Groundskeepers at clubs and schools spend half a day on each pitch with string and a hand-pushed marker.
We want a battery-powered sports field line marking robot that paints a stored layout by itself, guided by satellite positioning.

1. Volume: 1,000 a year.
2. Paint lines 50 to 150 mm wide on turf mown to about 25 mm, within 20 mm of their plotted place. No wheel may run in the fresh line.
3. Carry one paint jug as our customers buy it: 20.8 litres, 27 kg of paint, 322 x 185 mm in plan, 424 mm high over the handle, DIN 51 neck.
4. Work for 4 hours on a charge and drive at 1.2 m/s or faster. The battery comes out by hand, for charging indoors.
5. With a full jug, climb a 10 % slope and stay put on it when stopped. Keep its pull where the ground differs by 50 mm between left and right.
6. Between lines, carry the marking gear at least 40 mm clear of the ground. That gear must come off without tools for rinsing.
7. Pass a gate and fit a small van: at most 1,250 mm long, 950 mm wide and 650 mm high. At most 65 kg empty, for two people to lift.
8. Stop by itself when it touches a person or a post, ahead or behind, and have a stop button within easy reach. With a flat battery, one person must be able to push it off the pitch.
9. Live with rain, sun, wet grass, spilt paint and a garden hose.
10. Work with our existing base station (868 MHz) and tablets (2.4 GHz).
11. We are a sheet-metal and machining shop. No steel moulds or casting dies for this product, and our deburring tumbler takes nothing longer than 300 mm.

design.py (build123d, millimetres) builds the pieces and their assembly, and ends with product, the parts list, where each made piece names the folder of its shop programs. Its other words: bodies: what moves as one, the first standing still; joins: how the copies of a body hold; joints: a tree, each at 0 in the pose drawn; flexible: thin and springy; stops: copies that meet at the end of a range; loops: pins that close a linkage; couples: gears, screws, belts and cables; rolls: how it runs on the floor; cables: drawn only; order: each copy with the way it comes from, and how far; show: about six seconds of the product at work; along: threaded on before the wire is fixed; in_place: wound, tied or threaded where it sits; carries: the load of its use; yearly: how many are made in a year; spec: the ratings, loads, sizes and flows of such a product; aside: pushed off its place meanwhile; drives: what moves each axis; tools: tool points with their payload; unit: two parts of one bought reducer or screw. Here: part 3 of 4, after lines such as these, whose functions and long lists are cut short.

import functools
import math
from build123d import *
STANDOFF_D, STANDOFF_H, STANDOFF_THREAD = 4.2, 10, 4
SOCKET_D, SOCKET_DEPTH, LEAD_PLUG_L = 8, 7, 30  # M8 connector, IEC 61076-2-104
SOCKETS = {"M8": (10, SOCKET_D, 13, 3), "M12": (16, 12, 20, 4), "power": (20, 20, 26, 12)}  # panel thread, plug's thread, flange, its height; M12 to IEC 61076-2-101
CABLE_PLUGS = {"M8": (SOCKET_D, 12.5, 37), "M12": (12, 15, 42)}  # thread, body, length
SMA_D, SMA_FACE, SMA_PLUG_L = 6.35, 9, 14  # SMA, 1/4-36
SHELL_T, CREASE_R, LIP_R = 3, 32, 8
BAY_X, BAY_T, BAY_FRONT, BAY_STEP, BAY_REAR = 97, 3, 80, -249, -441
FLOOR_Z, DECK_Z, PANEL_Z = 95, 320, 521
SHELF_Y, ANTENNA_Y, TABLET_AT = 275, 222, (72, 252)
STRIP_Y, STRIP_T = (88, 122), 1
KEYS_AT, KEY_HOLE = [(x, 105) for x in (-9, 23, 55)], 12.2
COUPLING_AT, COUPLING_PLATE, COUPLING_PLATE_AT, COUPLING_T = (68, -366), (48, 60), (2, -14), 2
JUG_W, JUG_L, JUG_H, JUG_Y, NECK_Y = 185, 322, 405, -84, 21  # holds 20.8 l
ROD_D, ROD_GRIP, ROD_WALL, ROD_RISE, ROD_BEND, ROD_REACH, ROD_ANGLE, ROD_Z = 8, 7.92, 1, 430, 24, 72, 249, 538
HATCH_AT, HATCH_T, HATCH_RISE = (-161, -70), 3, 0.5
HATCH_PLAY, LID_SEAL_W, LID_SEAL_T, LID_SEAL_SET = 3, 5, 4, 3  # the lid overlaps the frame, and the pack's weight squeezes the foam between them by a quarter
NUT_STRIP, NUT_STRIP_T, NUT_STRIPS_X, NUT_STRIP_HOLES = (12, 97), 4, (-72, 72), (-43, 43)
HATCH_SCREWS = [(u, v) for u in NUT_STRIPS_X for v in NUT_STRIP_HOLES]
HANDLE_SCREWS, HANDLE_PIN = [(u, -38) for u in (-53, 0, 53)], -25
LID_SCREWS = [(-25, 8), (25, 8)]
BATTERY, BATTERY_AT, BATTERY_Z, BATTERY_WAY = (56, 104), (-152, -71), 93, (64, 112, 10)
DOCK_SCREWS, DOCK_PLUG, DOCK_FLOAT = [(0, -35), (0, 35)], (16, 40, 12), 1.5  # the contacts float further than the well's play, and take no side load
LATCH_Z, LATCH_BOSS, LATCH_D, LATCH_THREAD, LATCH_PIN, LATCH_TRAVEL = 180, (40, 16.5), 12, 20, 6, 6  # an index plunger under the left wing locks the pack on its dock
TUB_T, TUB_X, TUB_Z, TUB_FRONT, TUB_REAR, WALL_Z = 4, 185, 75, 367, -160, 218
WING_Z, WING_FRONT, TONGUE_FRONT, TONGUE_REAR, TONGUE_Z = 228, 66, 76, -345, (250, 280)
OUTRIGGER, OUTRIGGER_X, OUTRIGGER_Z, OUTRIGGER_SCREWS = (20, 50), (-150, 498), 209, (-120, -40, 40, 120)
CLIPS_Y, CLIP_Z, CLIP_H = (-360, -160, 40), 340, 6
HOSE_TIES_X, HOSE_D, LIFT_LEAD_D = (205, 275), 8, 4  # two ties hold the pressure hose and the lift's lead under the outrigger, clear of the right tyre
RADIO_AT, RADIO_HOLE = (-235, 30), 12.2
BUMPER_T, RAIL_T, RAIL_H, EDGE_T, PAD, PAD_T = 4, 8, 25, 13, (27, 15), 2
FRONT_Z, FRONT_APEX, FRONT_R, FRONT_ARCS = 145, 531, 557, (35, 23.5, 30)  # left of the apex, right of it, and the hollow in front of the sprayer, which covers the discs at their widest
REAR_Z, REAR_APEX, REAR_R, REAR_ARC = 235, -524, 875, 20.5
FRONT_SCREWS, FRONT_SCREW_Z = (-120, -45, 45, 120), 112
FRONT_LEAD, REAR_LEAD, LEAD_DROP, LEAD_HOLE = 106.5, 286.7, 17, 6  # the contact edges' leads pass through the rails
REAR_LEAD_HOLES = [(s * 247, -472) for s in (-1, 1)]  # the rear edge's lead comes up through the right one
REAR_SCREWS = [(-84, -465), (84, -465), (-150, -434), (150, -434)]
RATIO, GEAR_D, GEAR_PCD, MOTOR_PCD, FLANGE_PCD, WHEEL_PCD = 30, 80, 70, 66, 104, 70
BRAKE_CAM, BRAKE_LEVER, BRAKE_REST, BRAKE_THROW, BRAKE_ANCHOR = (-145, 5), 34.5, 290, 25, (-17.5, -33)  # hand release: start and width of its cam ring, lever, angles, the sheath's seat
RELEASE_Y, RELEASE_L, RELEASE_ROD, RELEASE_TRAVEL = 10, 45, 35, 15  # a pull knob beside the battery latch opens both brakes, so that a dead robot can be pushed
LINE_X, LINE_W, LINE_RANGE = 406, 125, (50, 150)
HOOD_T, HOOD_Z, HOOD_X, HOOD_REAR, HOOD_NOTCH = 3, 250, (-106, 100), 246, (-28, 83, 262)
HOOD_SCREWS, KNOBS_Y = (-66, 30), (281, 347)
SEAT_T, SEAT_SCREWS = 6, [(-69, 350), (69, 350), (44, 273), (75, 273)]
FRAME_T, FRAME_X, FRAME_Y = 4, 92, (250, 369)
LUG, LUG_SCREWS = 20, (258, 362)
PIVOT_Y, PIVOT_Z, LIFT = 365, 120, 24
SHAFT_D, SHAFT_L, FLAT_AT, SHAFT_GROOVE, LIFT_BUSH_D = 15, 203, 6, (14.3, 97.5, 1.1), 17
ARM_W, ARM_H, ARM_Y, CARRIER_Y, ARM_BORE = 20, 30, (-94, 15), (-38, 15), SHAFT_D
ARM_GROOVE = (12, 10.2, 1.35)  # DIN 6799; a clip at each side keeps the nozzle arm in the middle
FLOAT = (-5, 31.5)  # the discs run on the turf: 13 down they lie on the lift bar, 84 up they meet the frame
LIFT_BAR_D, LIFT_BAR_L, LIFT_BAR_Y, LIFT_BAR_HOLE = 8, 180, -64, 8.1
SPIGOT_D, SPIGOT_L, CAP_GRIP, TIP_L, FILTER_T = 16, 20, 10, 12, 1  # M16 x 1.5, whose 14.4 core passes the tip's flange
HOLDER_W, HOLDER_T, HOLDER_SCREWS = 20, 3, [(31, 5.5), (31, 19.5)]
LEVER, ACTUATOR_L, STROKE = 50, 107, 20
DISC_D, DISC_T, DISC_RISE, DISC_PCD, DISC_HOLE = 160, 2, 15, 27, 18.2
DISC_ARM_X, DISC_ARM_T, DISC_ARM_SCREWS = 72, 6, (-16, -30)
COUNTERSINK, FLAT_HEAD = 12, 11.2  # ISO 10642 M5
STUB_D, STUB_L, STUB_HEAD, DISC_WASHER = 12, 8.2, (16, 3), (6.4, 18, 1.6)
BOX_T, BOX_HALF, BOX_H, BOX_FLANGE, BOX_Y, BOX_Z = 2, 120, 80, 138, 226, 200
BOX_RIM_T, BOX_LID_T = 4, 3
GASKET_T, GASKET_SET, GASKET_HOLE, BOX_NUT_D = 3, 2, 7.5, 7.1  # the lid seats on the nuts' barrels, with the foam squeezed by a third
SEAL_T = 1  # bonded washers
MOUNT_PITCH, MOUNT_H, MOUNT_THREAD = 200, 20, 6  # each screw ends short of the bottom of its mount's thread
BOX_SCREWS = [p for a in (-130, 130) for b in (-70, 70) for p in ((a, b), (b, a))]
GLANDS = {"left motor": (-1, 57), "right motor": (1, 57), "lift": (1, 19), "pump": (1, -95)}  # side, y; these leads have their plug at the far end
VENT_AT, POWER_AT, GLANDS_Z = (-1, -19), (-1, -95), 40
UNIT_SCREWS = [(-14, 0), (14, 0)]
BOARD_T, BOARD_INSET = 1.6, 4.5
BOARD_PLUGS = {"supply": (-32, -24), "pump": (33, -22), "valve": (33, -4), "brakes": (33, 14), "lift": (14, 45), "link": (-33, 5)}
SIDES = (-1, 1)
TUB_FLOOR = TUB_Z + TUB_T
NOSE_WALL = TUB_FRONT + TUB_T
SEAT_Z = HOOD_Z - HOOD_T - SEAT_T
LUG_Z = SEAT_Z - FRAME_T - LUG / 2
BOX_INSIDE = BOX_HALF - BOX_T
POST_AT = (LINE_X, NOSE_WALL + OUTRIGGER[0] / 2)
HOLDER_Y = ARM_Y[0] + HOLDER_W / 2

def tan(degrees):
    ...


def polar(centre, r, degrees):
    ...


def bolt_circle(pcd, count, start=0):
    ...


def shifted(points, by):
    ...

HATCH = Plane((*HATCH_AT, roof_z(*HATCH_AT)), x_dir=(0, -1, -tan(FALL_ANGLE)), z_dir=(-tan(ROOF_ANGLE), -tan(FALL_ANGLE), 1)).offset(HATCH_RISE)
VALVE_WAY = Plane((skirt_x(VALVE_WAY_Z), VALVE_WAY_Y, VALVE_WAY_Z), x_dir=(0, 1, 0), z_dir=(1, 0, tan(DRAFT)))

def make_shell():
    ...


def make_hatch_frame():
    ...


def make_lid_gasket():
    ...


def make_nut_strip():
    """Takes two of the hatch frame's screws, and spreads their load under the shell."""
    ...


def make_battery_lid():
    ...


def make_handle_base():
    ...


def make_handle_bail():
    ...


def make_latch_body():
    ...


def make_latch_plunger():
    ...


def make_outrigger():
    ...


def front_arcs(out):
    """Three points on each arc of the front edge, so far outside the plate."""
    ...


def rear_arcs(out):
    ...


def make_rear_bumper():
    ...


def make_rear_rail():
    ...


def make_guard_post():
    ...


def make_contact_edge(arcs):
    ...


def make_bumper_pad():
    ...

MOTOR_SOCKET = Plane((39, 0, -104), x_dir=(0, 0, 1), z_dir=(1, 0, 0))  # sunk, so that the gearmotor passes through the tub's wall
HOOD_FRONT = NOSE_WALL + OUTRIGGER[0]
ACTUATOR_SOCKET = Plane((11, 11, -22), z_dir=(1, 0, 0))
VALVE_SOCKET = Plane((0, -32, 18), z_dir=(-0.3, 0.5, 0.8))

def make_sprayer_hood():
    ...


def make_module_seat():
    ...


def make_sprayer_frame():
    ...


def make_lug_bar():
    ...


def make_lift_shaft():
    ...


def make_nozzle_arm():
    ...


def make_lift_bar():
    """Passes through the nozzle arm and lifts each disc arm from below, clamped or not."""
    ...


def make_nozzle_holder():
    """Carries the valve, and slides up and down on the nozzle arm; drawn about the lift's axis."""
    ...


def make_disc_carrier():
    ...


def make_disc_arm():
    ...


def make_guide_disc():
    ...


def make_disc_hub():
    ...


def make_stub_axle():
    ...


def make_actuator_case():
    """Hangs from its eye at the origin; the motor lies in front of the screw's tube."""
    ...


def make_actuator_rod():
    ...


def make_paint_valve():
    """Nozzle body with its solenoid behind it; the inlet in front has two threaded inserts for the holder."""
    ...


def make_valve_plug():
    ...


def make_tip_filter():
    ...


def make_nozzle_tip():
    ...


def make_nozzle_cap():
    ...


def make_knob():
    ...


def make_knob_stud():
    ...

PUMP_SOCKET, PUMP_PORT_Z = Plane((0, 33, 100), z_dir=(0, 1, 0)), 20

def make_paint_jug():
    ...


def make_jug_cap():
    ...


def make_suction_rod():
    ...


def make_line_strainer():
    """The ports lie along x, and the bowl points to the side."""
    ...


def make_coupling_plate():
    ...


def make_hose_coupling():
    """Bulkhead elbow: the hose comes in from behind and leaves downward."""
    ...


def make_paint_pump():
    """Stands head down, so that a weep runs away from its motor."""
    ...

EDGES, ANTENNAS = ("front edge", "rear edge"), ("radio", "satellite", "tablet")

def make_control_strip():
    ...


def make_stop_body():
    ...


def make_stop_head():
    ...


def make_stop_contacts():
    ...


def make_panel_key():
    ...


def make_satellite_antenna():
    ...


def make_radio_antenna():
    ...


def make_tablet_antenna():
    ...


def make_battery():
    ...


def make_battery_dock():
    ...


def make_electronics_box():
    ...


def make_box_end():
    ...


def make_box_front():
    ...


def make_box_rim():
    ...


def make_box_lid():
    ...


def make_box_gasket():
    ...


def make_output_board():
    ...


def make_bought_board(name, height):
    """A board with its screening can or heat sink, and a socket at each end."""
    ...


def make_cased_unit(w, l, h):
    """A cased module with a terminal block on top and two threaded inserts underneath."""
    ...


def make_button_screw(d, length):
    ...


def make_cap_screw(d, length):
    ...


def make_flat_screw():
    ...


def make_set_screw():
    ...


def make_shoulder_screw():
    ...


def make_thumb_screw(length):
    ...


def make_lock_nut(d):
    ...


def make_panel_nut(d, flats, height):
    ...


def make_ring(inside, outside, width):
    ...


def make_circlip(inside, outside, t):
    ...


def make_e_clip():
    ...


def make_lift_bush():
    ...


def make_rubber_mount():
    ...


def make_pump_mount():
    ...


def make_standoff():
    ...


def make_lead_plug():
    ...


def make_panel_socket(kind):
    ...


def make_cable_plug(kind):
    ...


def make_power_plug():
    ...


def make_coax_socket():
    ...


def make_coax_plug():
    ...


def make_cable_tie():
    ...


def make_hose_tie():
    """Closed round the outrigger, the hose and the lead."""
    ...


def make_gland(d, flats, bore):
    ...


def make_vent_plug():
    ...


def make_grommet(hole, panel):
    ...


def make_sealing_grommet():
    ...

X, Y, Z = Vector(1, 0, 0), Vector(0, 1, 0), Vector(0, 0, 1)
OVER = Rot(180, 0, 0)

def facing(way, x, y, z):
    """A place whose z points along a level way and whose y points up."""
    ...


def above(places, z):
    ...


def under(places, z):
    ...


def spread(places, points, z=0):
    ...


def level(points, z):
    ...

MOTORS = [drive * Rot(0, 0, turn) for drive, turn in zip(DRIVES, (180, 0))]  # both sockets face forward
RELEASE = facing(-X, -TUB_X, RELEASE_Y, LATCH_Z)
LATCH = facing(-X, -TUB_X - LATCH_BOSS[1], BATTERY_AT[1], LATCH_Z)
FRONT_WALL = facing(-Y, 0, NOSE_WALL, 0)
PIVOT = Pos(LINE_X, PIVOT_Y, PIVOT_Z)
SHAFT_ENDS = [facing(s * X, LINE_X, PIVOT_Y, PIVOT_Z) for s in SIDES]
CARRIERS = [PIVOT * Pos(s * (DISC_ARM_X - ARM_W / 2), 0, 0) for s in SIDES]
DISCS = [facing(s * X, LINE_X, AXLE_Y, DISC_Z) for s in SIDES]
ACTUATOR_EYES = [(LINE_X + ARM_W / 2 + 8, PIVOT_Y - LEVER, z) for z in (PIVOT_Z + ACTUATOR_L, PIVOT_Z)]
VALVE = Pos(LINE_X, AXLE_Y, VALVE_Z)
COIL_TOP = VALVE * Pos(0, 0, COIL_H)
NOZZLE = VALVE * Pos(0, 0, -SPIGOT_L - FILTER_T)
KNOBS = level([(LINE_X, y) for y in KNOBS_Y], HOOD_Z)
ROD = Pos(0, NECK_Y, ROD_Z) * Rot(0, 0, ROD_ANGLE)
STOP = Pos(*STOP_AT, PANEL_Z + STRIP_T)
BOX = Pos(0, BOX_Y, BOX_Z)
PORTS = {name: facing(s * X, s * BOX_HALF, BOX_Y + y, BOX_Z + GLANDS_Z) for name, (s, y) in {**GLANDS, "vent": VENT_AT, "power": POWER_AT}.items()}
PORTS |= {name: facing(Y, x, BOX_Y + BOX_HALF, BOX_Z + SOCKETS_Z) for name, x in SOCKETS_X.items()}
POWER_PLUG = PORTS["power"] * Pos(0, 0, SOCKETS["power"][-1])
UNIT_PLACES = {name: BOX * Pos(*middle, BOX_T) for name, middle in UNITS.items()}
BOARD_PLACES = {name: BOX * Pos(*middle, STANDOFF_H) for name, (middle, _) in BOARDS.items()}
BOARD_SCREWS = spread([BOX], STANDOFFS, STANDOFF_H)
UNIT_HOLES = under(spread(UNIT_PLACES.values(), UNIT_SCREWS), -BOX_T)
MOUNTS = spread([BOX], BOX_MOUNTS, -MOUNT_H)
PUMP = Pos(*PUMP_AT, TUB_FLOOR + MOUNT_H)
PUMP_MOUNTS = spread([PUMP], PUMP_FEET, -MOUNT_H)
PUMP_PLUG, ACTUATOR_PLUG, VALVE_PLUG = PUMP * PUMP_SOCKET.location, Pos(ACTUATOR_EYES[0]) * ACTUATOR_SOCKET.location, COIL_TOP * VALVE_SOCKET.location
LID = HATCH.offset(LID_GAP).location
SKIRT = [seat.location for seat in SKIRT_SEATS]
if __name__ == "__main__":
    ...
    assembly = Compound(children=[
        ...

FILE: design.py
        Pos(0, 0, FRONT_Z) * make_contact_edge(front_arcs),  # Front contact edge-1
        *[p * make_button_screw(8, 20) for p in under(spread([FRONT_WALL], [(x, FRONT_SCREW_Z) for x in FRONT_SCREWS]), -BUMPER_T)],  # Front bumper screw
        *[p * make_lock_nut(8) for p in spread([FRONT_WALL], [(x, FRONT_SCREW_Z) for x in FRONT_SCREWS], TUB_T)],  # Front bumper nut
        Pos(0, 0, REAR_Z) * make_rear_bumper(),  # Rear bumper-1
        Pos(0, 0, REAR_Z) * make_rear_rail(),  # Rear rail-1
        Pos(0, 0, REAR_Z) * make_contact_edge(rear_arcs),  # Rear contact edge-1
        *[p * make_grommet(LEAD_HOLE, BUMPER_T) for p in under(level(REAR_LEAD_HOLES, REAR_Z), 0)],  # Lead grommet
        *[p * make_bumper_pad() for p in level(REAR_SCREWS, REAR_Z)],  # Bumper pad
        *[p * make_button_screw(6, 16) for p in level(REAR_SCREWS, REAR_Z + PAD_T)],  # Rear bumper screw, thread lock

        facing(-Y, 0, NOSE_WALL + OUTRIGGER[0] / 2, OUTRIGGER_Z) * make_outrigger(),  # Outrigger-1
        *[p * make_button_screw(8, 20) for p in spread([FRONT_WALL], [(x, OUTRIGGER_Z) for x in OUTRIGGER_SCREWS], TUB_T)],  # Outrigger screw, thread lock
        *[Pos(x, NOSE_WALL + OUTRIGGER[0] / 2, OUTRIGGER_Z) * make_hose_tie() for x in HOSE_TIES_X],  # Hose tie
        Pos(*POST_AT, FRONT_Z) * make_guard_post(),  # Guard post-1
        Pos(*POST_AT, FRONT_Z - BUMPER_T) * OVER * make_button_screw(8, 55),  # Post screw, thread lock-1
        Pos(LINE_X, 0, HOOD_Z) * make_sprayer_hood(),  # Sprayer hood-1
        *[facing(Y, LINE_X + x, HOOD_FRONT + HOOD_T, OUTRIGGER_Z) * make_cap_screw(8, 16) for x in HOOD_SCREWS],  # Hood screw, thread lock
        Pos(LINE_X, 0, SEAT_Z) * make_module_seat(),  # Module seat-1
        *[p * make_button_screw(4, 8) for p in level(shifted(SEAT_SCREWS, (LINE_X, 0)), HOOD_Z)],  # Seat screw, thread lock
        *[p * make_knob() for p in KNOBS],  # Knob
        *[p * make_knob_stud() for p in KNOBS],  # Knob stud
        Pos(LINE_X, 0, 0) * make_sprayer_frame(),  # Sprayer frame-1
        Pos(LINE_X, 0, LUG_Z) * make_lug_bar(),  # Lug bar-1
        *[Pos(LINE_X, y, SEAT_Z) * make_cap_screw(5, 16) for y in LUG_SCREWS],  # Lug screw
        *[p * make_lift_bush() for p in above(SHAFT_ENDS, FRAME_X + FRAME_T)],  # Lift bush
        SHAFT_ENDS[1] * make_lift_shaft(),  # Lift shaft-1
        *[p * make_circlip(14.3, 19, 1) for p in above(SHAFT_ENDS, SHAFT_GROOVE[1])],  # Shaft circlip
        PIVOT * make_nozzle_arm(),  # Nozzle arm-1
        *[p * Rot(0, 0, 90) * make_e_clip() for p in above(SHAFT_ENDS, ARM_GROOVE[1])],  # Arm clip
        SHAFT_ENDS[1] * Pos(LIFT_BAR_Y, 0) * make_lift_bar(),  # Lift bar-1
        PIVOT * Pos(0, LIFT_BAR_Y, LIFT_BAR_D / 2 + 10) * make_set_screw(),  # Bar screw, thread lock-1
        SHAFT_ENDS[1] * make_nozzle_holder(),  # Nozzle holder-1
        SHAFT_ENDS[1] * Pos(HOLDER_Y, 0, HOLDER_T) * make_thumb_screw(12),  # Nozzle thumb screw-1
        *[VALVE * facing(X, HOLDER_T, *p) * make_button_screw(4, 10) for p in HOLDER_SCREWS],  # Valve screw, thread lock
        Pos(ACTUATOR_EYES[0]) * make_actuator_case(),  # Lift actuator case-1
        Pos(ACTUATOR_EYES[1]) * make_actuator_rod(),  # Lift actuator rod-1
        *[p * make_lead_plug() for p in (PUMP_PLUG, ACTUATOR_PLUG)],  # Lead plug
        *[facing(X, x - 8, y, z) * make_shoulder_screw() for x, y, z in ACTUATOR_EYES],  # Shoulder screw
        VALVE * make_paint_valve(),  # Paint valve-1
        COIL_TOP * make_valve_plug(),  # Valve plug-1
        VALVE_PLUG * make_lead_plug(),  # Valve lead plug-1
        NOZZLE * make_tip_filter(),  # Tip filter-1
        NOZZLE * make_nozzle_tip(),  # Nozzle tip-1
        VALVE * Pos(0, 0, CAP_GRIP - SPIGOT_L) * make_nozzle_cap(),  # Nozzle cap-1
        *[p * make_disc_carrier() for p in CARRIERS],  # Disc carrier

        *[p * make_thumb_screw(12) for p in above(CARRIERS, FLAT_AT + 12)],  # Width thumb screw
        *[SHAFT_ENDS[1] * Pos(0, 0, s * (DISC_ARM_X + DISC_ARM_T / 2)) * make_disc_arm() for s in SIDES],  # Disc arm
        *[facing(-s * X, LINE_X + s * (DISC_ARM_X - ARM_W + (COUNTERSINK - FLAT_HEAD) / 2), PIVOT_Y + y, PIVOT_Z) * make_flat_screw() for s in SIDES for y in DISC_ARM_SCREWS],  # Disc arm screw
        *[p * make_stub_axle() for p in above(DISCS, DISC_ARM_X - DISC_WASHER[2])],  # Stub axle
        *[p * make_ring(*DISC_WASHER) for p in under(DISCS, DISC_ARM_X)],  # Disc washer
        *[p * make_thumb_screw(16) for p in above(DISCS, DISC_ARM_X + DISC_ARM_T)],  # Height thumb screw
        *[p * make_guide_disc() for p in above(DISCS, LINE_W / 2 + DISC_T)],  # Guide disc
        *[p * make_disc_hub() for p in above(DISCS, LINE_W / 2 + DISC_T)],  # Disc hub
        *[p * make_button_screw(4, 8) for p in under(spread(DISCS, bolt_circle(DISC_PCD, 3)), LINE_W / 2)],  # Disc screw, thread lock

        Pos(0, JUG_Y, FLOOR_Z) * make_paint_jug(),  # Paint jug-1
        Pos(0, NECK_Y, FLOOR_Z + JUG_H) * make_jug_cap(),  # Jug cap-1
        ROD * make_suction_rod(),  # Suction rod-1
        ROD * Pos(ROD_REACH + 20, 0, 0) * make_line_strainer(),  # Line strainer-1
        Pos(*COUPLING_AT, DECK_Z) * make_coupling_plate(),  # Coupling plate-1
        Pos(*COUPLING_AT, DECK_Z + COUPLING_T) * make_hose_coupling(),  # Hose coupling-1
        Pos(*COUPLING_AT, DECK_Z - BAY_T) * OVER * make_panel_nut(16, 20, 5),  # Coupling nut-1
        PUMP * make_paint_pump(),  # Paint pump-1
        *[p * make_pump_mount() for p in PUMP_MOUNTS],  # Pump mount
        *[p * make_button_screw(6, 6) for p in above(PUMP_MOUNTS, MOUNT_H + 2)],  # Pump foot screw, thread lock
        *[p * make_button_screw(6, 8) for p in under(PUMP_MOUNTS, -TUB_T)],  # Pump screw, thread lock

        *[p * make_rubber_mount() for p in MOUNTS],  # Rubber mount
        *[p * make_ring(6.7, 11, SEAL_T) for p in above(MOUNTS, MOUNT_H + BOX_T)],  # Mount washer
        *[p * make_button_screw(6, 8) for p in above(MOUNTS, MOUNT_H + BOX_T + SEAL_T)],  # Mount screw, thread lock
        BOX * make_electronics_box(),  # Electronics box-1
        BOX * facing(-Y, 0, -BOX_INSIDE, 0) * make_box_end(),  # Box end-1
        BOX * facing(-Y, 0, BOX_HALF, 0) * make_box_front(),  # Box front-1
        BOX * Pos(0, 0, BOX_H - BOX_RIM_T) * make_box_rim(),  # Box rim-1
        BOX * Pos(0, 0, BOX_H) * make_box_gasket(),  # Box gasket-1
        BOX * Pos(0, 0, BOX_H + GASKET_SET) * make_box_lid(),  # Box lid-1
        *[p * make_ring(4, BOX_NUT_D, BOX_RIM_T + GASKET_SET) for p in spread([BOX], BOX_SCREWS, BOX_H - BOX_RIM_T)],  # Box nut
        *[p * make_button_screw(4, 8) for p in spread([BOX], BOX_SCREWS, BOX_H + GASKET_SET + BOX_LID_T)],  # Box screw
        *[PORTS[name] * make_gland(16, 20, 9) for name in GLANDS],  # Box gland
        PORTS["vent"] * make_vent_plug(),  # Vent plug-1
        *[p * make_panel_nut(16, 20, 5) for p in under([PORTS[name] for name in ("vent", *GLANDS, "stop")], -BOX_T)],  # Gland nut
        PORTS["power"] * make_panel_socket("power"),  # Power socket-1
        PORTS["power"] * Pos(0, 0, -BOX_T) * OVER * make_panel_nut(20, 24, 4),  # Power socket nut-1
        POWER_PLUG * make_power_plug(),  # Power plug-1
        PORTS["stop"] * make_panel_socket("M12"),  # Control socket-1
        PORTS["stop"] * Pos(0, 0, SOCKETS["M12"][-1]) * make_cable_plug("M12"),  # Control plug-1
        *[PORTS[name] * make_panel_socket("M8") for name in EDGES],  # Edge socket
        *[PORTS[name] * Pos(0, 0, SOCKETS["M8"][-1]) * make_cable_plug("M8") for name in EDGES],  # Edge plug
        PORTS["valve"] * make_panel_socket("M8"),  # Shell lead socket-1
        PORTS["valve"] * Pos(0, 0, SOCKETS["M8"][-1]) * make_cable_plug("M8"),  # Shell lead plug-1
        *[p * make_panel_nut(10, 12, 2.5) for p in under([PORTS[name] for name in (*EDGES, "valve")], -BOX_T)],  # Socket nut
        *[PORTS[name] * make_coax_socket() for name in ANTENNAS],  # Coax socket
        *[p * make_panel_nut(SMA_D, 8, 2) for p in under([PORTS[name] for name in ANTENNAS], -BOX_T)],  # Coax nut
        *[PORTS[name] * Pos(0, 0, SMA_FACE) * make_coax_plug() for name in ANTENNAS],  # Coax plug
        *[UNIT_PLACES[name] * make_cased_unit(60, 70, 45) for name in ("left driver", "right driver")],  # Motor driver
        UNIT_PLACES["relay"] * make_cased_unit(66, 44, 45),  # Safety relay-1
        UNIT_PLACES["contactor"] * make_cased_unit(50, 38, 45),  # Contactor-1
        UNIT_PLACES["fuse"] * make_cased_unit(56, 22, 45),  # Fuse holder-1
        UNIT_PLACES["modem"] * make_cased_unit(42, 50, 28),  # Radio modem-1
        *[p * make_ring(4.5, 7, SEAL_T) for p in UNIT_HOLES],  # Unit washer
        *[p * make_button_screw(4, 10) for p in above(UNIT_HOLES, SEAL_T)],  # Unit screw, thread lock
        *[p * make_standoff() for p in above(BOARD_SCREWS, -STANDOFF_H)],  # Standoff
        BOARD_PLACES["output"] * make_output_board(),  # Output board-1
        BOARD_PLACES["computer"] * make_bought_board("computer", 16),  # Navigation computer-1
        BOARD_PLACES["receiver"] * make_bought_board("receiver", 6),  # Satellite receiver-1
        *[p * make_button_screw(3, 5) for p in above(BOARD_SCREWS, BOARD_T)],  # Board screw
        Pos(0, ANTENNA_Y, PANEL_Z) * make_satellite_antenna(),  # Satellite antenna-1
        Pos(0, ANTENNA_Y, PANEL_Z - BAY_T) * OVER * make_panel_nut(16, 20, 5),  # Satellite antenna nut-1
        Pos(*RADIO_AT, WING_Z) * make_radio_antenna(),  # Radio antenna-1
        Pos(*RADIO_AT, WING_Z - TUB_T) * OVER * make_panel_nut(12, 14, 3),  # Radio antenna nut-1
        Pos(*TABLET_AT, PANEL_Z) * make_tablet_antenna(),  # Tablet antenna-1
        Pos(*TABLET_AT, PANEL_Z - BAY_T) * OVER * make_panel_nut(12, 14, 3),  # Tablet antenna nut-1
        Pos(0, 0, PANEL_Z) * make_control_strip(),  # Control strip-1
        STOP * make_stop_body(),  # Emergency stop body-1
        STOP * make_stop_head(),  # Emergency stop head-1
        STOP * Pos(0, 0, -STRIP_T - BAY_T) * OVER * make_panel_nut(22, 26, 6),  # Emergency stop nut-1
        STOP * make_stop_contacts(),  # Emergency stop contacts-1
        *[p * make_panel_key() for p in level(KEYS_AT, PANEL_Z + STRIP_T)],  # Push button
        *[p * make_panel_nut(12, 14, 3) for p in under(level(KEYS_AT, PANEL_Z), -BAY_T)],  # Push button nut

        Pos() * make_shell(),  # Shell-1
        *[p * make_ring(6.4, 12, 1.6) for p in SKIRT],  # Shell washer
        *[p * make_button_screw(6, 16) for p in above(SKIRT, 1.6)],  # Shell screw
        VALVE_WAY.location * make_sealing_grommet(),  # Shell grommet-1
        VALVE_WAY.offset(23).location * make_cable_tie(),  # Cable tie-1
        HATCH.location * make_hatch_frame(),  # Hatch frame-1
        *[p * make_button_screw(4, 10) for p in spread([HATCH.location], HATCH_SCREWS, HATCH_T)],  # Hatch screw
        *[p * make_nut_strip() for p in spread([HATCH.location], [(u, 0) for u in NUT_STRIPS_X], -SHELL_T - NUT_STRIP_T)],  # Nut strip
        Pos(*BATTERY_AT, TUB_FLOOR) * make_battery_dock(),  # Battery dock-1
        *[p * OVER * make_button_screw(4, 12) for p in level(shifted(DOCK_SCREWS, BATTERY_AT), TUB_Z)],  # Dock screw
        Pos(*BATTERY_AT, BATTERY_Z) * make_battery(),  # Battery-1
        LID * make_battery_lid(),  # Battery lid-1
        LID * Pos(0, 0, -LID_SEAL_T) * make_lid_gasket(),  # Lid gasket-1
        LATCH * make_latch_body(),  # Battery latch body-1
        LATCH * make_latch_plunger(),  # Battery latch plunger-1
        *[p * make_button_screw(4, 10) for p in spread([LID], LID_SCREWS, HATCH_T)],  # Lid screw
        LID * Pos(0, 0, HATCH_T) * make_handle_base(),  # Handle base-1
        LID * Pos(0, 0, HATCH_T) * make_handle_bail(),  # Handle bail-1
        *[p * make_button_screw(3, 8) for p in spread([LID], HANDLE_SCREWS, HATCH_T + 5)],  # Handle screw
    ])


# ---- The product

SHEET, BAR, STAINLESS, STEEL = "aluminium 5052-H32", "aluminium 6061-T6", "stainless steel 304", "mild steel S235"
WHITE, GREY, BLACK = "white paint", "#cdd3dc paint", "black plastic"
GEARBOX = "planetary gearbox 80 mm, 30:1 in two stages, 45 N m, hollow keyed output 20"
MOTOR = "brushless motor 24 V 250 W 3000 rpm, IP65, with Hall sensors, encoder and enclosed brake 1 N m with varistor, hand release and its switch"
BRAKE_RELEASE = "twist-lock pull knob M16, travel 15, with two Bowden cables"
INDEX_PLUNGER = "index plunger M12x1.5, pin 6, travel 6, with rest position"
SWIVEL_BEARING = "deep groove ball bearing 6202-2RS, 15 x 35 x 11, with a lip seal on each side, greased for life"
DRIVE_WHEEL = "pneumatic turf wheel 300 x 90, tubeless, centre bore 40, 4 holes on 70"
CASTER_WHEEL = "solid wheel 200 x 50, bore 20, roller bearing, rubber, 205 kg"
ACTUATOR = "electric linear actuator 24 V 12 W, 150 N, 15 mm/s, stroke 20, self-locking, IP66, with end switches and potentiometer"
SOLENOID = "nozzle body with solenoid valve 24 V 8 W, normally closed, 7 bar, with plug"
EMERGENCY_STOP = "emergency stop button 22 mm, 32 mm head, twist release, 2 NC"
HAND = ("left", "right")


def made(name, material, finish):
    return {name: {"folder": name.lower().replace(" ", "_"), "material": material, "finish": finish}}


def bought(what, material, finish, grams, *threads):
    return {"bought": what, "material": material, "finish": finish, "grams": grams, **({"threads": list(threads)} if threads else {})}


def stainless(size):
    return {"bought": size, "material": STAINLESS, "finish": "stainless steel"}


def male(d, pitch, z0, z1, at=(0, 0)):
    return {"male": True, "d": d, "pitch": pitch, "from": [*at, z0], "to": [*at, z1]}


def female(d, pitch, z0, z1, at=(0, 0)):
    return {**male(d, pitch, z0, z1, at), "male": False}


def socket(plane, d=SOCKET_D, pitch=1, depth=SOCKET_DEPTH):
    return {**female(d, pitch, 0, 0), "from": list(plane.origin), "to": list(plane.offset(-depth).origin)}


def lead_end(plug, beyond=0):
    return (plug * Pos(0, 0, LEAD_PLUG_L + beyond)).position


def plugged(name, length, reach=14):
    """The last two corners of a lead whose plug stands so far out from the box."""
    return [(PORTS[name] * Pos(0, 0, length + beyond)).position for beyond in (reach, 0)]


def over_lid(name, length, z, reach=14):
    """The same for a lead that comes over the lid at this height."""
    turn, end = plugged(name, length, reach)
    return [(turn.X, turn.Y, z), turn, end]


def tail(name, depth=12):
    """The first two corners of a wire behind a socket."""
    return [(PORTS[name] * Pos(0, 0, -depth - beyond)).position for beyond in (0, 10)]


def release_cable(k, *way):
    """The sheath from the knob's body to a brake, and the wire through it from the knob to the brake's lever."""
    seat, pin = ((MOTORS[k] * Pos(*p, BRAKE_CAM[0] + BRAKE_CAM[1] / 2)).position for p in (BRAKE_ANCHOR, polar((0, 0), BRAKE_LEVER, BRAKE_REST)))
    start, rod = ((RELEASE * Pos(x * SIDES[k], 0, z)).position for x, z in ((3, -RELEASE_L), (1, -RELEASE_ROD)))
    sheath = laid(5, start, (way[0][0], start.Y, start.Z), way[0], *[(seat.X, y, z) for y, z in way[1:]], seat)
    ends = ["release knob", list(rod), list(X)], [f"{HAND[k]} brake lever", list(pin), list((pin - seat).normalized())]
    return [sheath, {"d": 1.5, "finish": "stainless steel", "through": [ends[0], *sheath["through"], ends[1]]}]


def cased(what, finish, grams):
    return bought(what, "PA6-GF30 with brass inserts", finish, grams, *[female(4, 0.7, 0, 10, p) for p in UNIT_SCREWS])


def panel_socket(what, kind, pitch, grams):
    thread, mate, _, face = SOCKETS[kind]
    return bought(what, "brass, nickel plated", "nickel", grams, male(thread, pitch, 0, -12), female(mate, 1, face, face - SOCKET_DEPTH))


def circlip(what, grams):
    return {**bought(what, "stainless spring steel 301", "stainless steel", grams), "flexible": True}


def some(name, first, last):
    return [f"{name}-{k}" for k in range(first, last + 1)]


def own(k, *names, each=1):
    """The copies that belong to side k: 1 left, 2 right."""
    return [copy for name in names for copy in some(name, (k - 1) * each + 1, k * each)]


def put(copies, way=None, travel=40):
    step = {"put": [copies] if isinstance(copies, str) else copies}
    return step if way is None else {**step, "from": list(way), "travel": travel}


def led(copies, *moves):
    return {**put(copies), "path": [list(move) for move in moves]}


def group(name, *steps):
    return {"group": name, "steps": list(steps)}


def joint(name, kind, on, moves, at, axis, **more):
    return {"name": name, "type": kind, "on": on, "moves": moves, "at": list(at), "axis": list(axis), **more}


def laid(d, *corners, finish="black rubber", moving=0, rider="nozzle"):
    """A cable in straight runs with round bends; its last points may ride on a moving body."""
    points = [Vector(*c) for c in corners]
    ways = [(b - a).normalized() for a, b in zip(points, points[1:])]
    through = [(points[0], ways[0])]
    for corner, before, after in zip(points[1:], ways, ways[1:]):
        reach = 3.3 * d * tan(before.get_angle(after) / 2)
        through += [(corner - before * reach, before), (corner + after * reach, after)]
    through.append((points[-1], ways[-1]))
    return {"d": d, "finish": finish, "through": [[rider if k >= len(through) - moving else "chassis", list(p), list(way)] for k, (p, way) in enumerate(through)]}


def looped(d, *spots, first, last, finish="black rubber", moving=0):
    """A cable or hose that hangs in a free curve."""
    points = [Vector(*p) for p in spots]
    ways = [Vector(first), *[(c - b).normalized() + (b - a).normalized() for a, b, c in zip(points, points[1:], points[2:])], Vector(last)]
    return {"d": d, "finish": finish, "through": [["nozzle" if k >= len(points) - moving else "chassis", list(p), list(way.normalized())] for k, (p, way) in enumerate(zip(points, ways))]}


def drive_steps(k, out):
    inner, outer = ([f"Axle bearing inner-{n}", f"Axle bearing outer-{n}"] for n in (2 * k - 1, 2 * k))
    return [group(f"axle {k}", put(own(k, "Axle")), put(inner, -out, 70), put(outer, out, 70)),
            group(f"drive {k}", put(own(k, "Bearing housing")), put(f"@axle {k}", -out, 110), put(own(k, "Housing circlip"), -out, 50),
                  put(own(k, "Seal sleeve"), out, 55), put(own(k, "Shaft seal"), out, 55), put(own(k, "Parallel key", each=2), Z.cross(out), 20),
                  put(own(k, "Gearbox housing", "Gearbox output", "Gearbox sun"), -out, 45), put(own(k, "Gearbox screw", each=4), out, 90),
                  put(own(k, "Motor stator", "Motor rotor", "Motor brake", "Brake lever", "Motor encoder"), -out), put(own(k, "Motor screw, thread lock", each=4), -out, 80),
                  put(own(k, "Wheel hub"), out), put(own(k, "Hub washer"), out), put(own(k, "Hub screw, thread lock"), out)),
            put(f"@drive {k}", out, 300), put(own(k, "Flange screw, thread lock", each=4), out, 100), led(own(k, "Motor plug"), 12 * Y, 130 * Z, 250 * Y),
            put(own(k, "Wheel rim", "Drive tyre"), out, 120), put(own(k, "Wheel screw, thread lock", each=4), out)]


def caster_steps(k, out):
    lower, upper = ([f"Swivel bearing inner-{n}", f"Swivel bearing outer-{n}"] for n in (2 * k - 1, 2 * k))
    return [group(f"fork {k}", put(own(k, "Fork crown")), put(own(k, "Caster stem"), Z), put(f"Fork leg-{2 * k - 1}", -X), put(f"Fork leg-{2 * k}", X),
                  group(f"caster wheel {k}", put(own(k, "Caster wheel centre", "Caster tread", "Caster roller bearing")), put(own(k, "Caster sleeve"), out, 70)),
                  put(f"@caster wheel {k}", -Z, 130), put(own(k, "Caster bolt"), out, 100), put(own(k, "Caster nut"), -out)),
            put(own(k, "Swivel housing"), -Z, 60), put(own(k, "Swivel circlip"), Z), put(lower, -Z), put(own(k, "Swivel spacer"), Z), put(upper, Z), put(f"@fork {k}", -Z, 70), put(own(k, "Stem circlip"), Z)]


def disc_steps(k, out):
    return [group(f"disc {k}", put(own(k, "Disc hub")), put(own(k, "Guide disc"), -out), put(own(k, "Disc screw, thread lock", each=3), -out), put(own(k, "Stub axle"), -out)),
            group(f"disc arm {k}", put(own(k, "Disc carrier")), put(own(k, "Disc arm"), out), put(own(k, "Disc arm screw", each=2), -out),
                  put(own(k, "Disc washer"), -out), put(f"@disc {k}", -out), put(own(k, "Height thumb screw"), out)),
            led(f"@disc arm {k}", 25 * Z, -160 * Y)]


BATTERY_TOP = Pos(-Vector(*BATTERY_AT, BATTERY_Z)) * LID
LOCKNUT_M16 = bought("locknut M16 x 1.5", "pa6", BLACK, 2, female(16, 1.5, 0, 5))
NUT_M12 = bought("panel nut M12 x 1", STAINLESS, "stainless steel", 1.5, female(12, 1, 0, 3))
LEAD_PLUG = bought("keyed cable plug M8 x 1, moulded on, 3 A, IP67", "TPU", BLACK, 6, male(SOCKET_D, 1, 0, -6))
CIRCLIP_15 = circlip("shaft circlip DIN 471 15 x 1, groove 14.3 x 1.1", 0.7)
PORT_Y, PORT_Z = {name: port.position.Y for name, port in PORTS.items()}, BOX_Z + GLANDS_Z
M8_OUT, M12_OUT, SMA_OUT = *(SOCKETS[kind][-1] + CABLE_PLUGS[kind][-1] for kind in ("M8", "M12")), SMA_FACE + SMA_PLUG_L
PLUG = {name: tuple((BOARD_PLACES["output"] * Pos(*p)).position)[:2] for name, p in BOARD_PLUGS.items()}
PLUG_Z = BOX_Z + STANDOFF_H + 2
CLIP_X = BAY_X + BAY_T + CLIP_H
PUMP_PORTS = [(PUMP * Pos(0, s * 58, PUMP_PORT_Z)).position for s in SIDES]
HOSE = "#eef0e8 plastic"
PICK_UP = LEVER * tan(-FLOAT[0])  # the stroke at which the lift bar takes the discs off level ground

product = {
    "name": "Sports field line marking robot",
    "yearly": 1000,
    "pieces": {
        **made("Shell", "ASA", "#9ed629 plastic"),
        **made("Tub", SHEET, WHITE), **made("Tub front", SHEET, WHITE), **made("Tub rear", SHEET, WHITE), **made("Tail strut", SHEET, WHITE),
        **made("Bay side", SHEET, WHITE), **made("Bay front", SHEET, WHITE), **made("Bay floor", SHEET, WHITE),
        **made("Beam saddle", SHEET, WHITE), **made("Battery well", SHEET, WHITE), **made("Cross member", BAR, WHITE), **made("Rear carrier", SHEET, WHITE),
        **made("Well side", SHEET, WHITE), **made("Latch boss", BAR, WHITE), **made("Wheel arch", SHEET, WHITE),
        **made("Pocket wall", "aluminium 6063-T6", WHITE), **made("Pocket floor", SHEET, WHITE),
        **made("Bearing housing", BAR, "aluminium"), **made("Axle", "stainless steel 303", "stainless steel"), **made("Wheel hub", "steel C45", "zinc steel"),
        **made("Caster beam", BAR, "aluminium"), **made("Beam bush", "phosphor bronze", "bronze"), **made("Beam pin", "stainless steel 303", "stainless steel"),
        **made("Swivel housing", BAR, "aluminium"), **made("Caster stem", "structural steel S355", "zinc steel"), **made("Fork crown", STEEL, "zinc steel"),
        **made("Fork leg", STEEL, "zinc steel"), **made("Caster sleeve", "stainless steel 303", "stainless steel"), **made("Swivel spacer", BAR, "aluminium"),
        **made("Front bumper", SHEET, WHITE), **made("Rear bumper", SHEET, WHITE), **made("Front rail", "aluminium 6063-T6", WHITE),
        **made("Rear rail", "aluminium 6063-T6", WHITE), **made("Bumper pad", SHEET, "black paint"), **made("Guard post", BAR, "aluminium"),
        **made("Outrigger", BAR, WHITE), **made("Sprayer hood", SHEET, WHITE), **made("Module seat", BAR, "aluminium"), **made("Sprayer frame", SHEET, "aluminium"),
        **made("Lug bar", BAR, "aluminium"), **made("Lift shaft", "stainless steel 303", "stainless steel"), **made("Nozzle arm", BAR, "aluminium"),
        **made("Disc carrier", BAR, "aluminium"), **made("Disc arm", BAR, "aluminium"), **made("Stub axle", "stainless steel 303", "stainless steel"),
        **made("Guide disc", STAINLESS, "stainless steel"), **made("Disc hub", "phosphor bronze", "bronze"),
        **made("Lift bar", STAINLESS, "stainless steel"), **made("Nozzle holder", STAINLESS, "stainless steel"),
        **made("Suction rod", STAINLESS, "stainless steel"), **made("Coupling plate", STAINLESS, "stainless steel"),
        **made("Electronics box", SHEET, "aluminium"), **made("Box end", SHEET, "aluminium"), **made("Box front", SHEET, "aluminium"), **made("Box rim", SHEET, "aluminium"),
        **made("Box lid", SHEET, "aluminium"), **made("Box gasket", "foam", "black rubber"), **made("Lid gasket", "foam", "black rubber"),  # soft closed-cell EPDM
        **made("Output board", "FR4", "green plastic"), **made("Control strip", "PC", "white plastic"),
        **made("Hatch frame", SHEET, WHITE), **made("Nut strip", STAINLESS, "stainless steel"), **made("Battery lid", STAINLESS, WHITE),

        "Gearbox housing": bought(GEARBOX, "steel", "dark grey paint", 1450, *[female(6, 1, 0, -13, p) for p in bolt_circle(GEAR_PCD, 4)], *[female(5, 0.8, -66, -54, p) for p in bolt_circle(MOTOR_PCD, 4, 45)]),
        "Gearbox output": bought(GEARBOX, "steel", "bright steel", 350),
        "Gearbox sun": bought(GEARBOX, "steel", "bright steel", 130),
        "Motor stator": bought(MOTOR, "steel", "black paint", 1150, socket(MOTOR_SOCKET, 16, 0.75, 9)),
        "Motor rotor": bought(MOTOR, "steel", "bright steel", 550),
        "Motor brake": bought(MOTOR, "steel", "zinc steel", 400),
        "Brake lever": bought(MOTOR, "steel", "zinc steel", 22),
        "Brake release body": bought(BRAKE_RELEASE, "zinc steel", "zinc steel", 65, male(16, 1.5, 0, -14)),
        "Brake release knob": bought(BRAKE_RELEASE, "stainless steel rod with a pa6 knob", "yellow plastic", 25),
        "Motor encoder": bought(MOTOR, "pa6", BLACK, 50),
        "Motor plug": bought("angled hybrid motor plug M16 x 0.75, keyed, 20 A, IP67", "zinc", "bright steel", 45, male(16, 0.75, 0, -8)),
        "Lead plug": LEAD_PLUG, "Valve lead plug": {**LEAD_PLUG, "finish": "#b5c93a plastic"},
        "Axle bearing inner": {"bought": "BEARING 6204"}, "Axle bearing outer": {"bought": "BEARING 6204"},
        "Swivel bearing inner": bought(SWIVEL_BEARING, "bearing steel 100Cr6", "bright steel", 15), "Swivel bearing outer": bought(SWIVEL_BEARING, "bearing steel 100Cr6", "bright steel", 30),
        "Housing circlip": circlip("bore circlip DIN 472 47 x 1.75, groove 49.5 x 1.85", 6.5),
        "Swivel circlip": circlip("shaft circlip DIN 471 45 x 1.75, groove 42.5 x 1.85", 7.5),
        "Pin circlip": CIRCLIP_15, "Stem circlip": CIRCLIP_15, "Shaft circlip": CIRCLIP_15,
        "Shaft seal": bought("rotary shaft seal 25 x 40 x 7, type AS, nbr", "rubber", "black rubber", 12),
        "Seal sleeve": bought("hardened and ground inner ring IR 20 x 25 x 17", "bearing steel 100Cr6", "bright steel", 24),
        "Parallel key": bought("parallel key DIN6885 A 6 x 6 x 25, steel C45", "steel C45", "bright steel", 6.7),
        "Hub washer": bought("shaft end washer 8.4 x 30 x 2.5", STAINLESS, "stainless steel", 13),
        "Wheel rim": bought(DRIVE_WHEEL, "aluminium", "light grey paint", 560),
        "Drive tyre": bought(DRIVE_WHEEL, "rubber", "black rubber", 1600),
        "Caster wheel centre": bought(CASTER_WHEEL, "pa6", "dark grey plastic", 357),
        "Caster tread": bought(CASTER_WHEEL, "rubber", "black rubber", 716),
        "Caster roller bearing": bought(CASTER_WHEEL, "pa6", "grey plastic", 80),
        "Front contact edge": bought("safety contact edge 25 x 13, self-adhesive, 885 long", "rubber EPDM", "#34343c rubber", 193),
        "Rear contact edge": bought("safety contact edge 25 x 13, self-adhesive, 640 long", "rubber EPDM", "#34343c rubber", 140),
        "Knob": bought("round clamping knob 38 with stud M8 x 30", "pa6", BLACK, 16),
        "Knob stud": bought("round clamping knob 38 with stud M8 x 30", STAINLESS, "stainless steel", 28, male(8, 1.25, 0, -30)),
        "Lift bush": bought("flanged plain bush 15 x 17 x 5, flange 23, plastic", "filled pa6 with solid lubricant", "dark grey plastic", 0.6),
        "Lift actuator case": bought(ACTUATOR, "aluminium", "black paint", 140, socket(ACTUATOR_SOCKET)),
        "Lift actuator rod": bought(ACTUATOR, STAINLESS, "stainless steel", 35),
        "Shoulder screw": bought("shoulder screw 6 x 16, M5, ISO 7379, A2", STAINLESS, "stainless steel", 7, male(5, 0.8, 0, -9.5)),
        "Disc washer": bought("large washer ISO 7093, 6.4 x 18 x 1.6, A2", STAINLESS, "stainless steel", 2.8),
        **{f"{name} thumb screw": bought(f"knurled thumb screw M6 x {length}, with collar, head 24 x 15", STAINLESS, "stainless steel", 28, male(6, 1, 0, -length)) for name, length in (("Width", 12), ("Nozzle", 12), ("Height", 16))},
        "Paint valve": bought(SOLENOID, "PA6-GF30 with brass inserts", BLACK, 230, male(SPIGOT_D, 1.5, -4, -SPIGOT_L), *[socket(Plane((0, *p), z_dir=X), 4, 0.7, 8) for p in HOLDER_SCREWS]),
        "Valve plug": bought(SOLENOID, "pa6", "white plastic", 15, socket(VALVE_SOCKET)),
        "Tip filter": bought("nozzle tip filter, 50 mesh", "PP", "blue plastic", 1),
        "Nozzle tip": bought("cone nozzle tip 90 degrees, 0.4 l/min at 4 bar", "acetal (POM)", "light grey plastic", 1),
        "Nozzle cap": bought("nozzle cap M16 x 1.5", "PA6-GF30", BLACK, 6, female(SPIGOT_D, 1.5, 0, -13)),
        "Paint jug": bought("paint jug 20.8 l, DIN 51 neck", "HDPE", "#f1f2ec plastic", 900, male(54, 5, JUG_H - 22, JUG_H, (0, NECK_Y - JUG_Y))),
        "Jug cap": bought("vented jug cap DIN 51 with tube gland 8", "PP", BLACK, 28, female(54, 5, -20, 0)),
        "Line strainer": bought("line strainer, 50 mesh, push-in ports 8", "PP", BLACK, 45),
        "Hose coupling": bought("bulkhead push-in elbow M16, 8 mm tube", STAINLESS, "stainless steel", 55, male(16, 1.5, 0, -11)),
        "Paint pump": bought("self-priming diaphragm pump 24 V 40 W, 4 bar, with bypass, suppressed motor, IP65", "PP-GF30", BLACK, 1100, socket(PUMP_SOCKET)),
        "Pump mount": bought("rubber buffer mount 20 x 20 M6, two tapped holes", "rubber and steel", "black rubber", 17, female(6, 1, 0, MOUNT_THREAD), female(6, 1, MOUNT_H, MOUNT_H - MOUNT_THREAD)),
        "Rubber mount": bought("rubber buffer mount 20 x 20 M6, stud 18 mm and tapped hole", "rubber and steel", "black rubber", 20, male(6, 1, 0, -18), female(6, 1, MOUNT_H, MOUNT_H - MOUNT_THREAD)),
        "Grommet": {**bought("rubber grommet for a 20 mm hole, 20 x 15, 4 mm panel", "rubber EPDM", "black rubber", 2), "flexible": True},
        "Hose grommet": {**bought("rubber grommet for a 40 mm hole, 40 x 30, 3 mm panel", "rubber EPDM", "black rubber", 7), "flexible": True},
        "Lead grommet": {**bought("rubber grommet for a 6 mm hole, 6 x 4.5, 4 mm panel", "rubber EPDM", "black rubber", 0.2), "flexible": True},
        "Box gland": bought("cable gland M16 x 1.5, cable 3 to 9 mm, nylon, IP68", "pa6", BLACK, 8, male(16, 1.5, 0, -9)),
        "Shell grommet": {**bought("conical sealing grommet for a 20 mm hole, cable 4 to 5 mm, IP67", "rubber EPDM", "black rubber", 8), "flexible": True},
        "Cable clip": bought("self-adhesive cable clip 19 x 19, cable 4 mm", "pa6", BLACK, 1.5),
        "Cable tie": {**bought("cable tie 2.5 x 100, nylon, 80 N", "pa6", BLACK, 0.3), "flexible": True},
        "Hose tie": {**bought("cable tie 4.8 x 200, UV-stabilised nylon, 220 N", "pa6", BLACK, 1.45), "flexible": True},
        "Mount washer": bought("bonded sealing washer 6.7 x 11 x 1, with NBR lip", STAINLESS, "stainless steel", 0.4),
        "Unit washer": bought("bonded sealing washer 4.5 x 7 x 1, with NBR lip", STAINLESS, "stainless steel", 0.15),
        "Standoff": bought("blind self-clinching standoff M3 x 10", STAINLESS, "stainless steel", 0.9, female(3, 0.5, STANDOFF_H, STANDOFF_H - STANDOFF_THREAD)),
        "Vent plug": bought("membrane vent plug M16 x 1.5, IP68", "pa6", BLACK, 4, male(16, 1.5, 0, -9)),
        "Gland nut": LOCKNUT_M16, "Coupling nut": LOCKNUT_M16, "Satellite antenna nut": LOCKNUT_M16, "Brake release nut": LOCKNUT_M16,
        "Power socket": panel_socket("keyed panel socket M20, 2 poles, 60 A, IP67", "power", 1.5, 45),
        "Power socket nut": bought("locknut M20 x 1.5", "brass, nickel plated", "nickel", 6, female(20, 1.5, 0, 4)),
        "Power plug": bought("keyed angled cable plug M20 x 1, 2 poles, 60 A, cable 11 to 14 mm, IP67", "pa6", BLACK, 50, male(20, 1, 0, -6)),
        "Control socket": panel_socket("panel socket M12 A, 8 pins, 2 A, IP67", "M12", 1.5, 21),
        "Control plug": bought("keyed cable plug M12 A, 8 pins, 2 A, IP67", "TPU", BLACK, 14, male(12, 1, 0, -6)),
        **{f"{lead} socket": panel_socket(f"panel socket M8 A, {pins} pins, 3 A, IP67", "M8", 0.75, 6) for lead, pins in (("Edge", 4), ("Shell lead", 3))},
        **{f"{lead} plug": bought(f"keyed cable plug M8 A, {pins} pins, wired by hand, 3 A, IP67", "pa6", BLACK, 6, male(SOCKET_D, 1, 0, -6)) for lead, pins in (("Edge", 4), ("Shell lead", 3))},
        "Socket nut": bought("panel nut M10 x 0.75", "brass, nickel plated", "nickel", 1, female(10, 0.75, 0, 2.5)),
        "Coax socket": bought("SMA bulkhead socket with O-ring and pigtail, IP67", STAINLESS, "stainless steel", 5, male(SMA_D, 0.7, 0, -SMA_FACE), male(SMA_D, 0.7, 2, SMA_FACE)),
        "Coax nut": bought("panel nut 1/4-36", STAINLESS, "stainless steel", 0.4, female(SMA_D, 0.7, 0, 2)),
        "Coax plug": bought("SMA cable plug, IP67", STAINLESS, "stainless steel", 3, female(SMA_D, 0.7, 0, -4)),
        "Motor driver": cased("brushless motor driver 24 V, 15 A, 30 A peak, CAN, Hall, encoder and safe torque off inputs", "black paint", 220),
        "Safety relay": cased("two-channel safety relay for battery vehicles, 18 to 36 V, 4 safety contacts 8 A, with contact edge inputs, feedback loop and manual reset", "yellow plastic", 150),
        "Contactor": cased("DC contactor 60 A with mirror contact, coil 18 to 36 V with suppressor", BLACK, 160),
        "Fuse holder": cased("fuse holder with main fuse 40 A, output fuse 7.5 A and control fuse 5 A, 58 V", "red plastic", 60),
        "Radio modem": cased("radio modem 868 MHz, 5 V 2 W, with antenna socket", "grey plastic", 60),
        "Navigation computer": bought("navigation computer board 9 to 36 V 8 W with inertial unit, CAN, and tablet link with antenna socket", "FR4", "green plastic", 90),
        "Satellite receiver": bought("RTK satellite receiver board 5 V 1 W", "FR4", "blue plastic", 25),
        "Satellite antenna": bought("multi-band satellite antenna 100 mm, M16 stud", "ASA", "white plastic", 280, male(16, 1.5, 0, -14)),
        "Radio antenna": bought("radio antenna 868 MHz, M12 stud", "ASA", BLACK, 45, male(12, 1, 0, -12)),
        "Tablet antenna": bought("low antenna 2.4 GHz, 40 mm, M12 stud", "ASA", BLACK, 30, male(12, 1, 0, -12)),
        "Radio antenna nut": NUT_M12, "Tablet antenna nut": NUT_M12,
        "Emergency stop body": bought(EMERGENCY_STOP, "pa6", BLACK, 14, male(22, 1.5, -13, -0.5)),
        "Emergency stop head": bought(EMERGENCY_STOP, "pa6", "red plastic", 9),
        "Emergency stop nut": bought(EMERGENCY_STOP, "pa6", "grey plastic", 4, female(22, 1.5, 0, 6)),
        "Emergency stop contacts": bought(EMERGENCY_STOP, "pa6", "grey plastic", 28),
        "Push button": bought("piezo push button 12 mm, flush, IP68", "aluminium", "light grey paint", 7, male(12, 1, 0, -14)),
        "Push button nut": NUT_M12,
        "Battery": bought("lithium-ion battery pack 25.9 V 25 Ah 650 Wh in a sealed hard case with threaded inserts, with 50 A fuse, protection board and thermistor", "PC-ABS V0", "dark grey plastic", 4200,
                          *[{**female(4, 0.7, 0, 0), "from": list((BATTERY_TOP * Pos(*p, 0)).position), "to": list((BATTERY_TOP * Pos(*p, -9.5)).position)} for p in LID_SCREWS]),
        "Battery dock": bought("keyed docking connector 60 A with floating contacts, IP67, moulded on its lead", "PA6-GF30 with brass inserts", BLACK, 110, *[female(4, 0.7, 0, 9, p) for p in DOCK_SCREWS]),
        "Battery latch body": bought(INDEX_PLUNGER, "zinc steel", "zinc steel", 16, male(LATCH_D, 1.5, -1, -LATCH_THREAD)),
        "Battery latch plunger": bought(INDEX_PLUNGER, "steel pin, blackened, with a pa6 knob", BLACK, 16),
        "Handle base": bought("flat folding handle 118 x 98", "aluminium", GREY, 90),
        "Handle bail": bought("flat folding handle 118 x 98", "aluminium", GREY, 50),

        # A screw with neither thread lock nor a lock nut has a nylon locking patch
        "Mount nut": {"bought": "CLINCH M6"}, "Shell nut": {"bought": "CLINCH M6"}, "Flange nut": {"bought": "CLINCH M6"}, "Box nut": {"bought": "STANDOFF M4x6"},
        "Motor screw, thread lock": stainless("ISO4762 M5x70"), "Gearbox screw": stainless("ISO4762 M6x20"), "Flange screw, thread lock": stainless("ISO4762 M6x20"), "Wheel screw, thread lock": stainless("ISO4762 M8x12"),
        "Hub screw, thread lock": stainless("ISO7380 M8x20"), "Front bumper screw": stainless("ISO7380 M8x20"), "Outrigger screw, thread lock": stainless("ISO7380 M8x20"),
        "Caster bolt": stainless("ISO4762 M12x90"), "Caster nut": stainless("ISO7040 M12"), "Front bumper nut": stainless("ISO7040 M8"),
        "Rear bumper screw, thread lock": stainless("ISO7380 M6x16"), "Shell screw": stainless("ISO7380 M6x16"), "Shell washer": stainless("ISO7089 M6"),
        "Hood screw, thread lock": {**stainless("ISO4762 M8x16"), "finish": "blackened steel"}, "Lug screw": {**stainless("ISO4762 M5x16"), "finish": "blackened steel"},

        "Arm clip": stainless("DIN6799 12"), "Bar screw, thread lock": stainless("ISO4026 M5x10"), "Valve screw, thread lock": stainless("ISO7380 M4x10"),
        "Disc arm screw": stainless("ISO10642 M5x25"), "Post screw, thread lock": stainless("ISO7380 M8x55"),
        "Mount screw, thread lock": stainless("ISO7380 M6x8"), "Pump screw, thread lock": stainless("ISO7380 M6x8"), "Pump foot screw, thread lock": stainless("ISO7380 M6x6"),
        "Seat screw, thread lock": stainless("ISO7380 M4x8"), "Disc screw, thread lock": stainless("ISO7380 M4x8"),
        "Box screw": stainless("ISO7380 M4x8"), "Unit screw, thread lock": stainless("ISO7380 M4x10"), "Lid screw": stainless("ISO7380 M4x10"),
        "Hatch screw": stainless("ISO7380 M4x10"), "Dock screw": stainless("ISO7380 M4x12"),
        "Board screw": stainless("ISO7380 M3x5"), "Handle screw": stainless("ISO7380 M3x8"),
    },
    "bodies": {
        "chassis": [],
        "caster beam": ["Caster beam-1", "Beam bush-1", *some("Swivel housing", 1, 2), *some("Swivel circlip", 1, 2), *some("Swivel bearing outer", 1, 4)],
        "sprayer arm": ["Nozzle arm-1", "Shoulder screw-2", "Lift bar-1", "Bar screw, thread lock-1", "Nozzle thumb screw-1"],
        "nozzle": ["Nozzle holder-1", *some("Valve screw, thread lock", 1, 2), "Paint valve-1", "Valve plug-1", "Valve lead plug-1", "Tip filter-1", "Nozzle tip-1", "Nozzle cap-1"],
        "disc shaft": ["Lift shaft-1", *some("Shaft circlip", 1, 2), *some("Arm clip", 1, 2)],
        "actuator case": ["Lift actuator case-1", "Lead plug-2"],
        "actuator rod": ["Lift actuator rod-1"],
        "stop head": ["Emergency stop head-1"],
        "battery latch": ["Battery latch plunger-1"],
        "release knob": ["Brake release knob-1"],
        "battery": ["Battery-1", "Battery lid-1", "Lid gasket-1", *some("Lid screw", 1, 2), "Handle base-1", *some("Handle screw", 1, 3)],
        "handle": ["Handle bail-1"],
        **{f"{hand} {body}": copies for k, hand in enumerate(HAND, 1) for body, copies in {
            "wheel": own(k, "Axle", "Seal sleeve", "Gearbox output", "Wheel hub", "Hub washer", "Hub screw, thread lock", "Wheel rim", "Drive tyre")
            + own(k, "Axle bearing inner", "Parallel key", each=2) + own(k, "Wheel screw, thread lock", each=4),
            "rotor": own(k, "Motor rotor", "Gearbox sun"),
            "brake lever": own(k, "Brake lever"),
            "fork": own(k, "Caster stem", "Swivel spacer", "Stem circlip", "Fork crown", "Caster sleeve", "Caster bolt", "Caster nut") + own(k, "Fork leg", "Swivel bearing inner", each=2),
            "caster wheel": own(k, "Caster wheel centre", "Caster tread", "Caster roller bearing"),
            "disc arm": own(k, "Disc carrier", "Disc arm", "Width thumb screw") + own(k, "Disc arm screw", each=2),
            "stub axle": own(k, "Stub axle", "Disc washer", "Height thumb screw"),
            "disc": own(k, "Guide disc", "Disc hub") + own(k, "Disc screw, thread lock", each=3)}.items()},
    },
    "joins": [
        # TIG stitch welds
        *[["Tub-1", other, "weld"] for other in ("Tub front-1", "Tub rear-1", "Battery well-1", "Cross member-1", "Cross member-2", "Bay side-1", "Bay side-2")],
        *[["Tub-1", other, "weld"] for other in ("Well side-1", "Latch boss-1", *some("Wheel arch", 1, 2))], ["Well side-1", "Battery well-1", "weld"],
        *[["Pocket wall-1", other, "weld"] for other in ("Bay floor-1", "Pocket floor-1")],
        *[[side, other, "weld"] for side in some("Bay side", 1, 2) for other in ("Bay front-1", "Bay floor-1", "Beam saddle-1", "Rear carrier-1")],
        *[[f"{end} bumper-1", f"{end} rail-1", "weld"] for end in ("Front", "Rear")],
        *[[f"Tail strut-{k}", other, "weld"] for k in (1, 2) for other in ("Tub-1", f"Bay side-{k}")],
        # TIG seams, watertight
        *[[end, other, "weld"] for end in ("Box end-1", "Box front-1") for other in ("Electronics box-1", "Box rim-1")], ["Electronics box-1", "Box rim-1", "weld"],
        # MAG fillet welds
        *[[f"Fork crown-{k}", other, "weld"] for k in (1, 2) for other in own(k, "Caster stem") + own(k, "Fork leg", each=2)],
        # Elastic adhesive tape, whose thickness is left out
        *[[f"{end} contact edge-1", f"{end} rail-1", "glue"] for end in ("Front", "Rear")],
        ["Control strip-1", "Bay front-1", "glue"], ["Lid gasket-1", "Battery lid-1", "glue"], *[[clip, "Bay side-2", "glue"] for clip in some("Cable clip", 1, 3)],
        # Bedded in elastic sealant
        ["Hatch frame-1", "Shell-1", "glue"],
        # Clinched: the sheet flows into an undercut, with no interference in the sizes
        *[[nut, f"Cross member-{k}", "press"] for k in (1, 2) for nut in own(k, "Mount nut", each=2)],
        *[[nut, "Tub-1", "press"] for nut in some("Flange nut", 1, 8) + some("Shell nut", 1, 6)],
        *[[nut, "Electronics box-1", "press"] for nut in some("Standoff", 1, 12)], *[[nut, "Box rim-1", "press"] for nut in some("Box nut", 1, 8)],
        # Press fits
        *[[ring, f"Axle-{k}", "press"] for k in (1, 2) for ring in own(k, "Axle bearing inner", each=2) + own(k, "Seal sleeve")],
        *[[ring, f"Swivel housing-{k}", "press"] for k in (1, 2) for ring in own(k, "Swivel bearing outer", each=2)],
        *[[f"Shaft seal-{k}", f"Bearing housing-{k}", "press"] for k in (1, 2)],
        *[[f"Lift bush-{k}", "Sprayer frame-1", "press"] for k in (1, 2)],
        ["Beam bush-1", "Caster beam-1", "press"],
        # A circlip, sprung into its groove with pliers
        *[[f"Swivel circlip-{k}", f"Swivel housing-{k}", "snap"] for k in (1, 2)],
        # The cap's gland and the strainer's push-in collet grip the rod, and both let go by hand
        ["Suction rod-1", "Jug cap-1", "press"], ["Suction rod-1", "Line strainer-1", "press"],
        # Cable ties
        *[[tie, "Outrigger-1", "tie"] for tie in some("Hose tie", 1, 2)],
        # The jug stands loose between the bay's walls
        ["Paint jug-1", "Bay floor-1", "rests"],
    ],
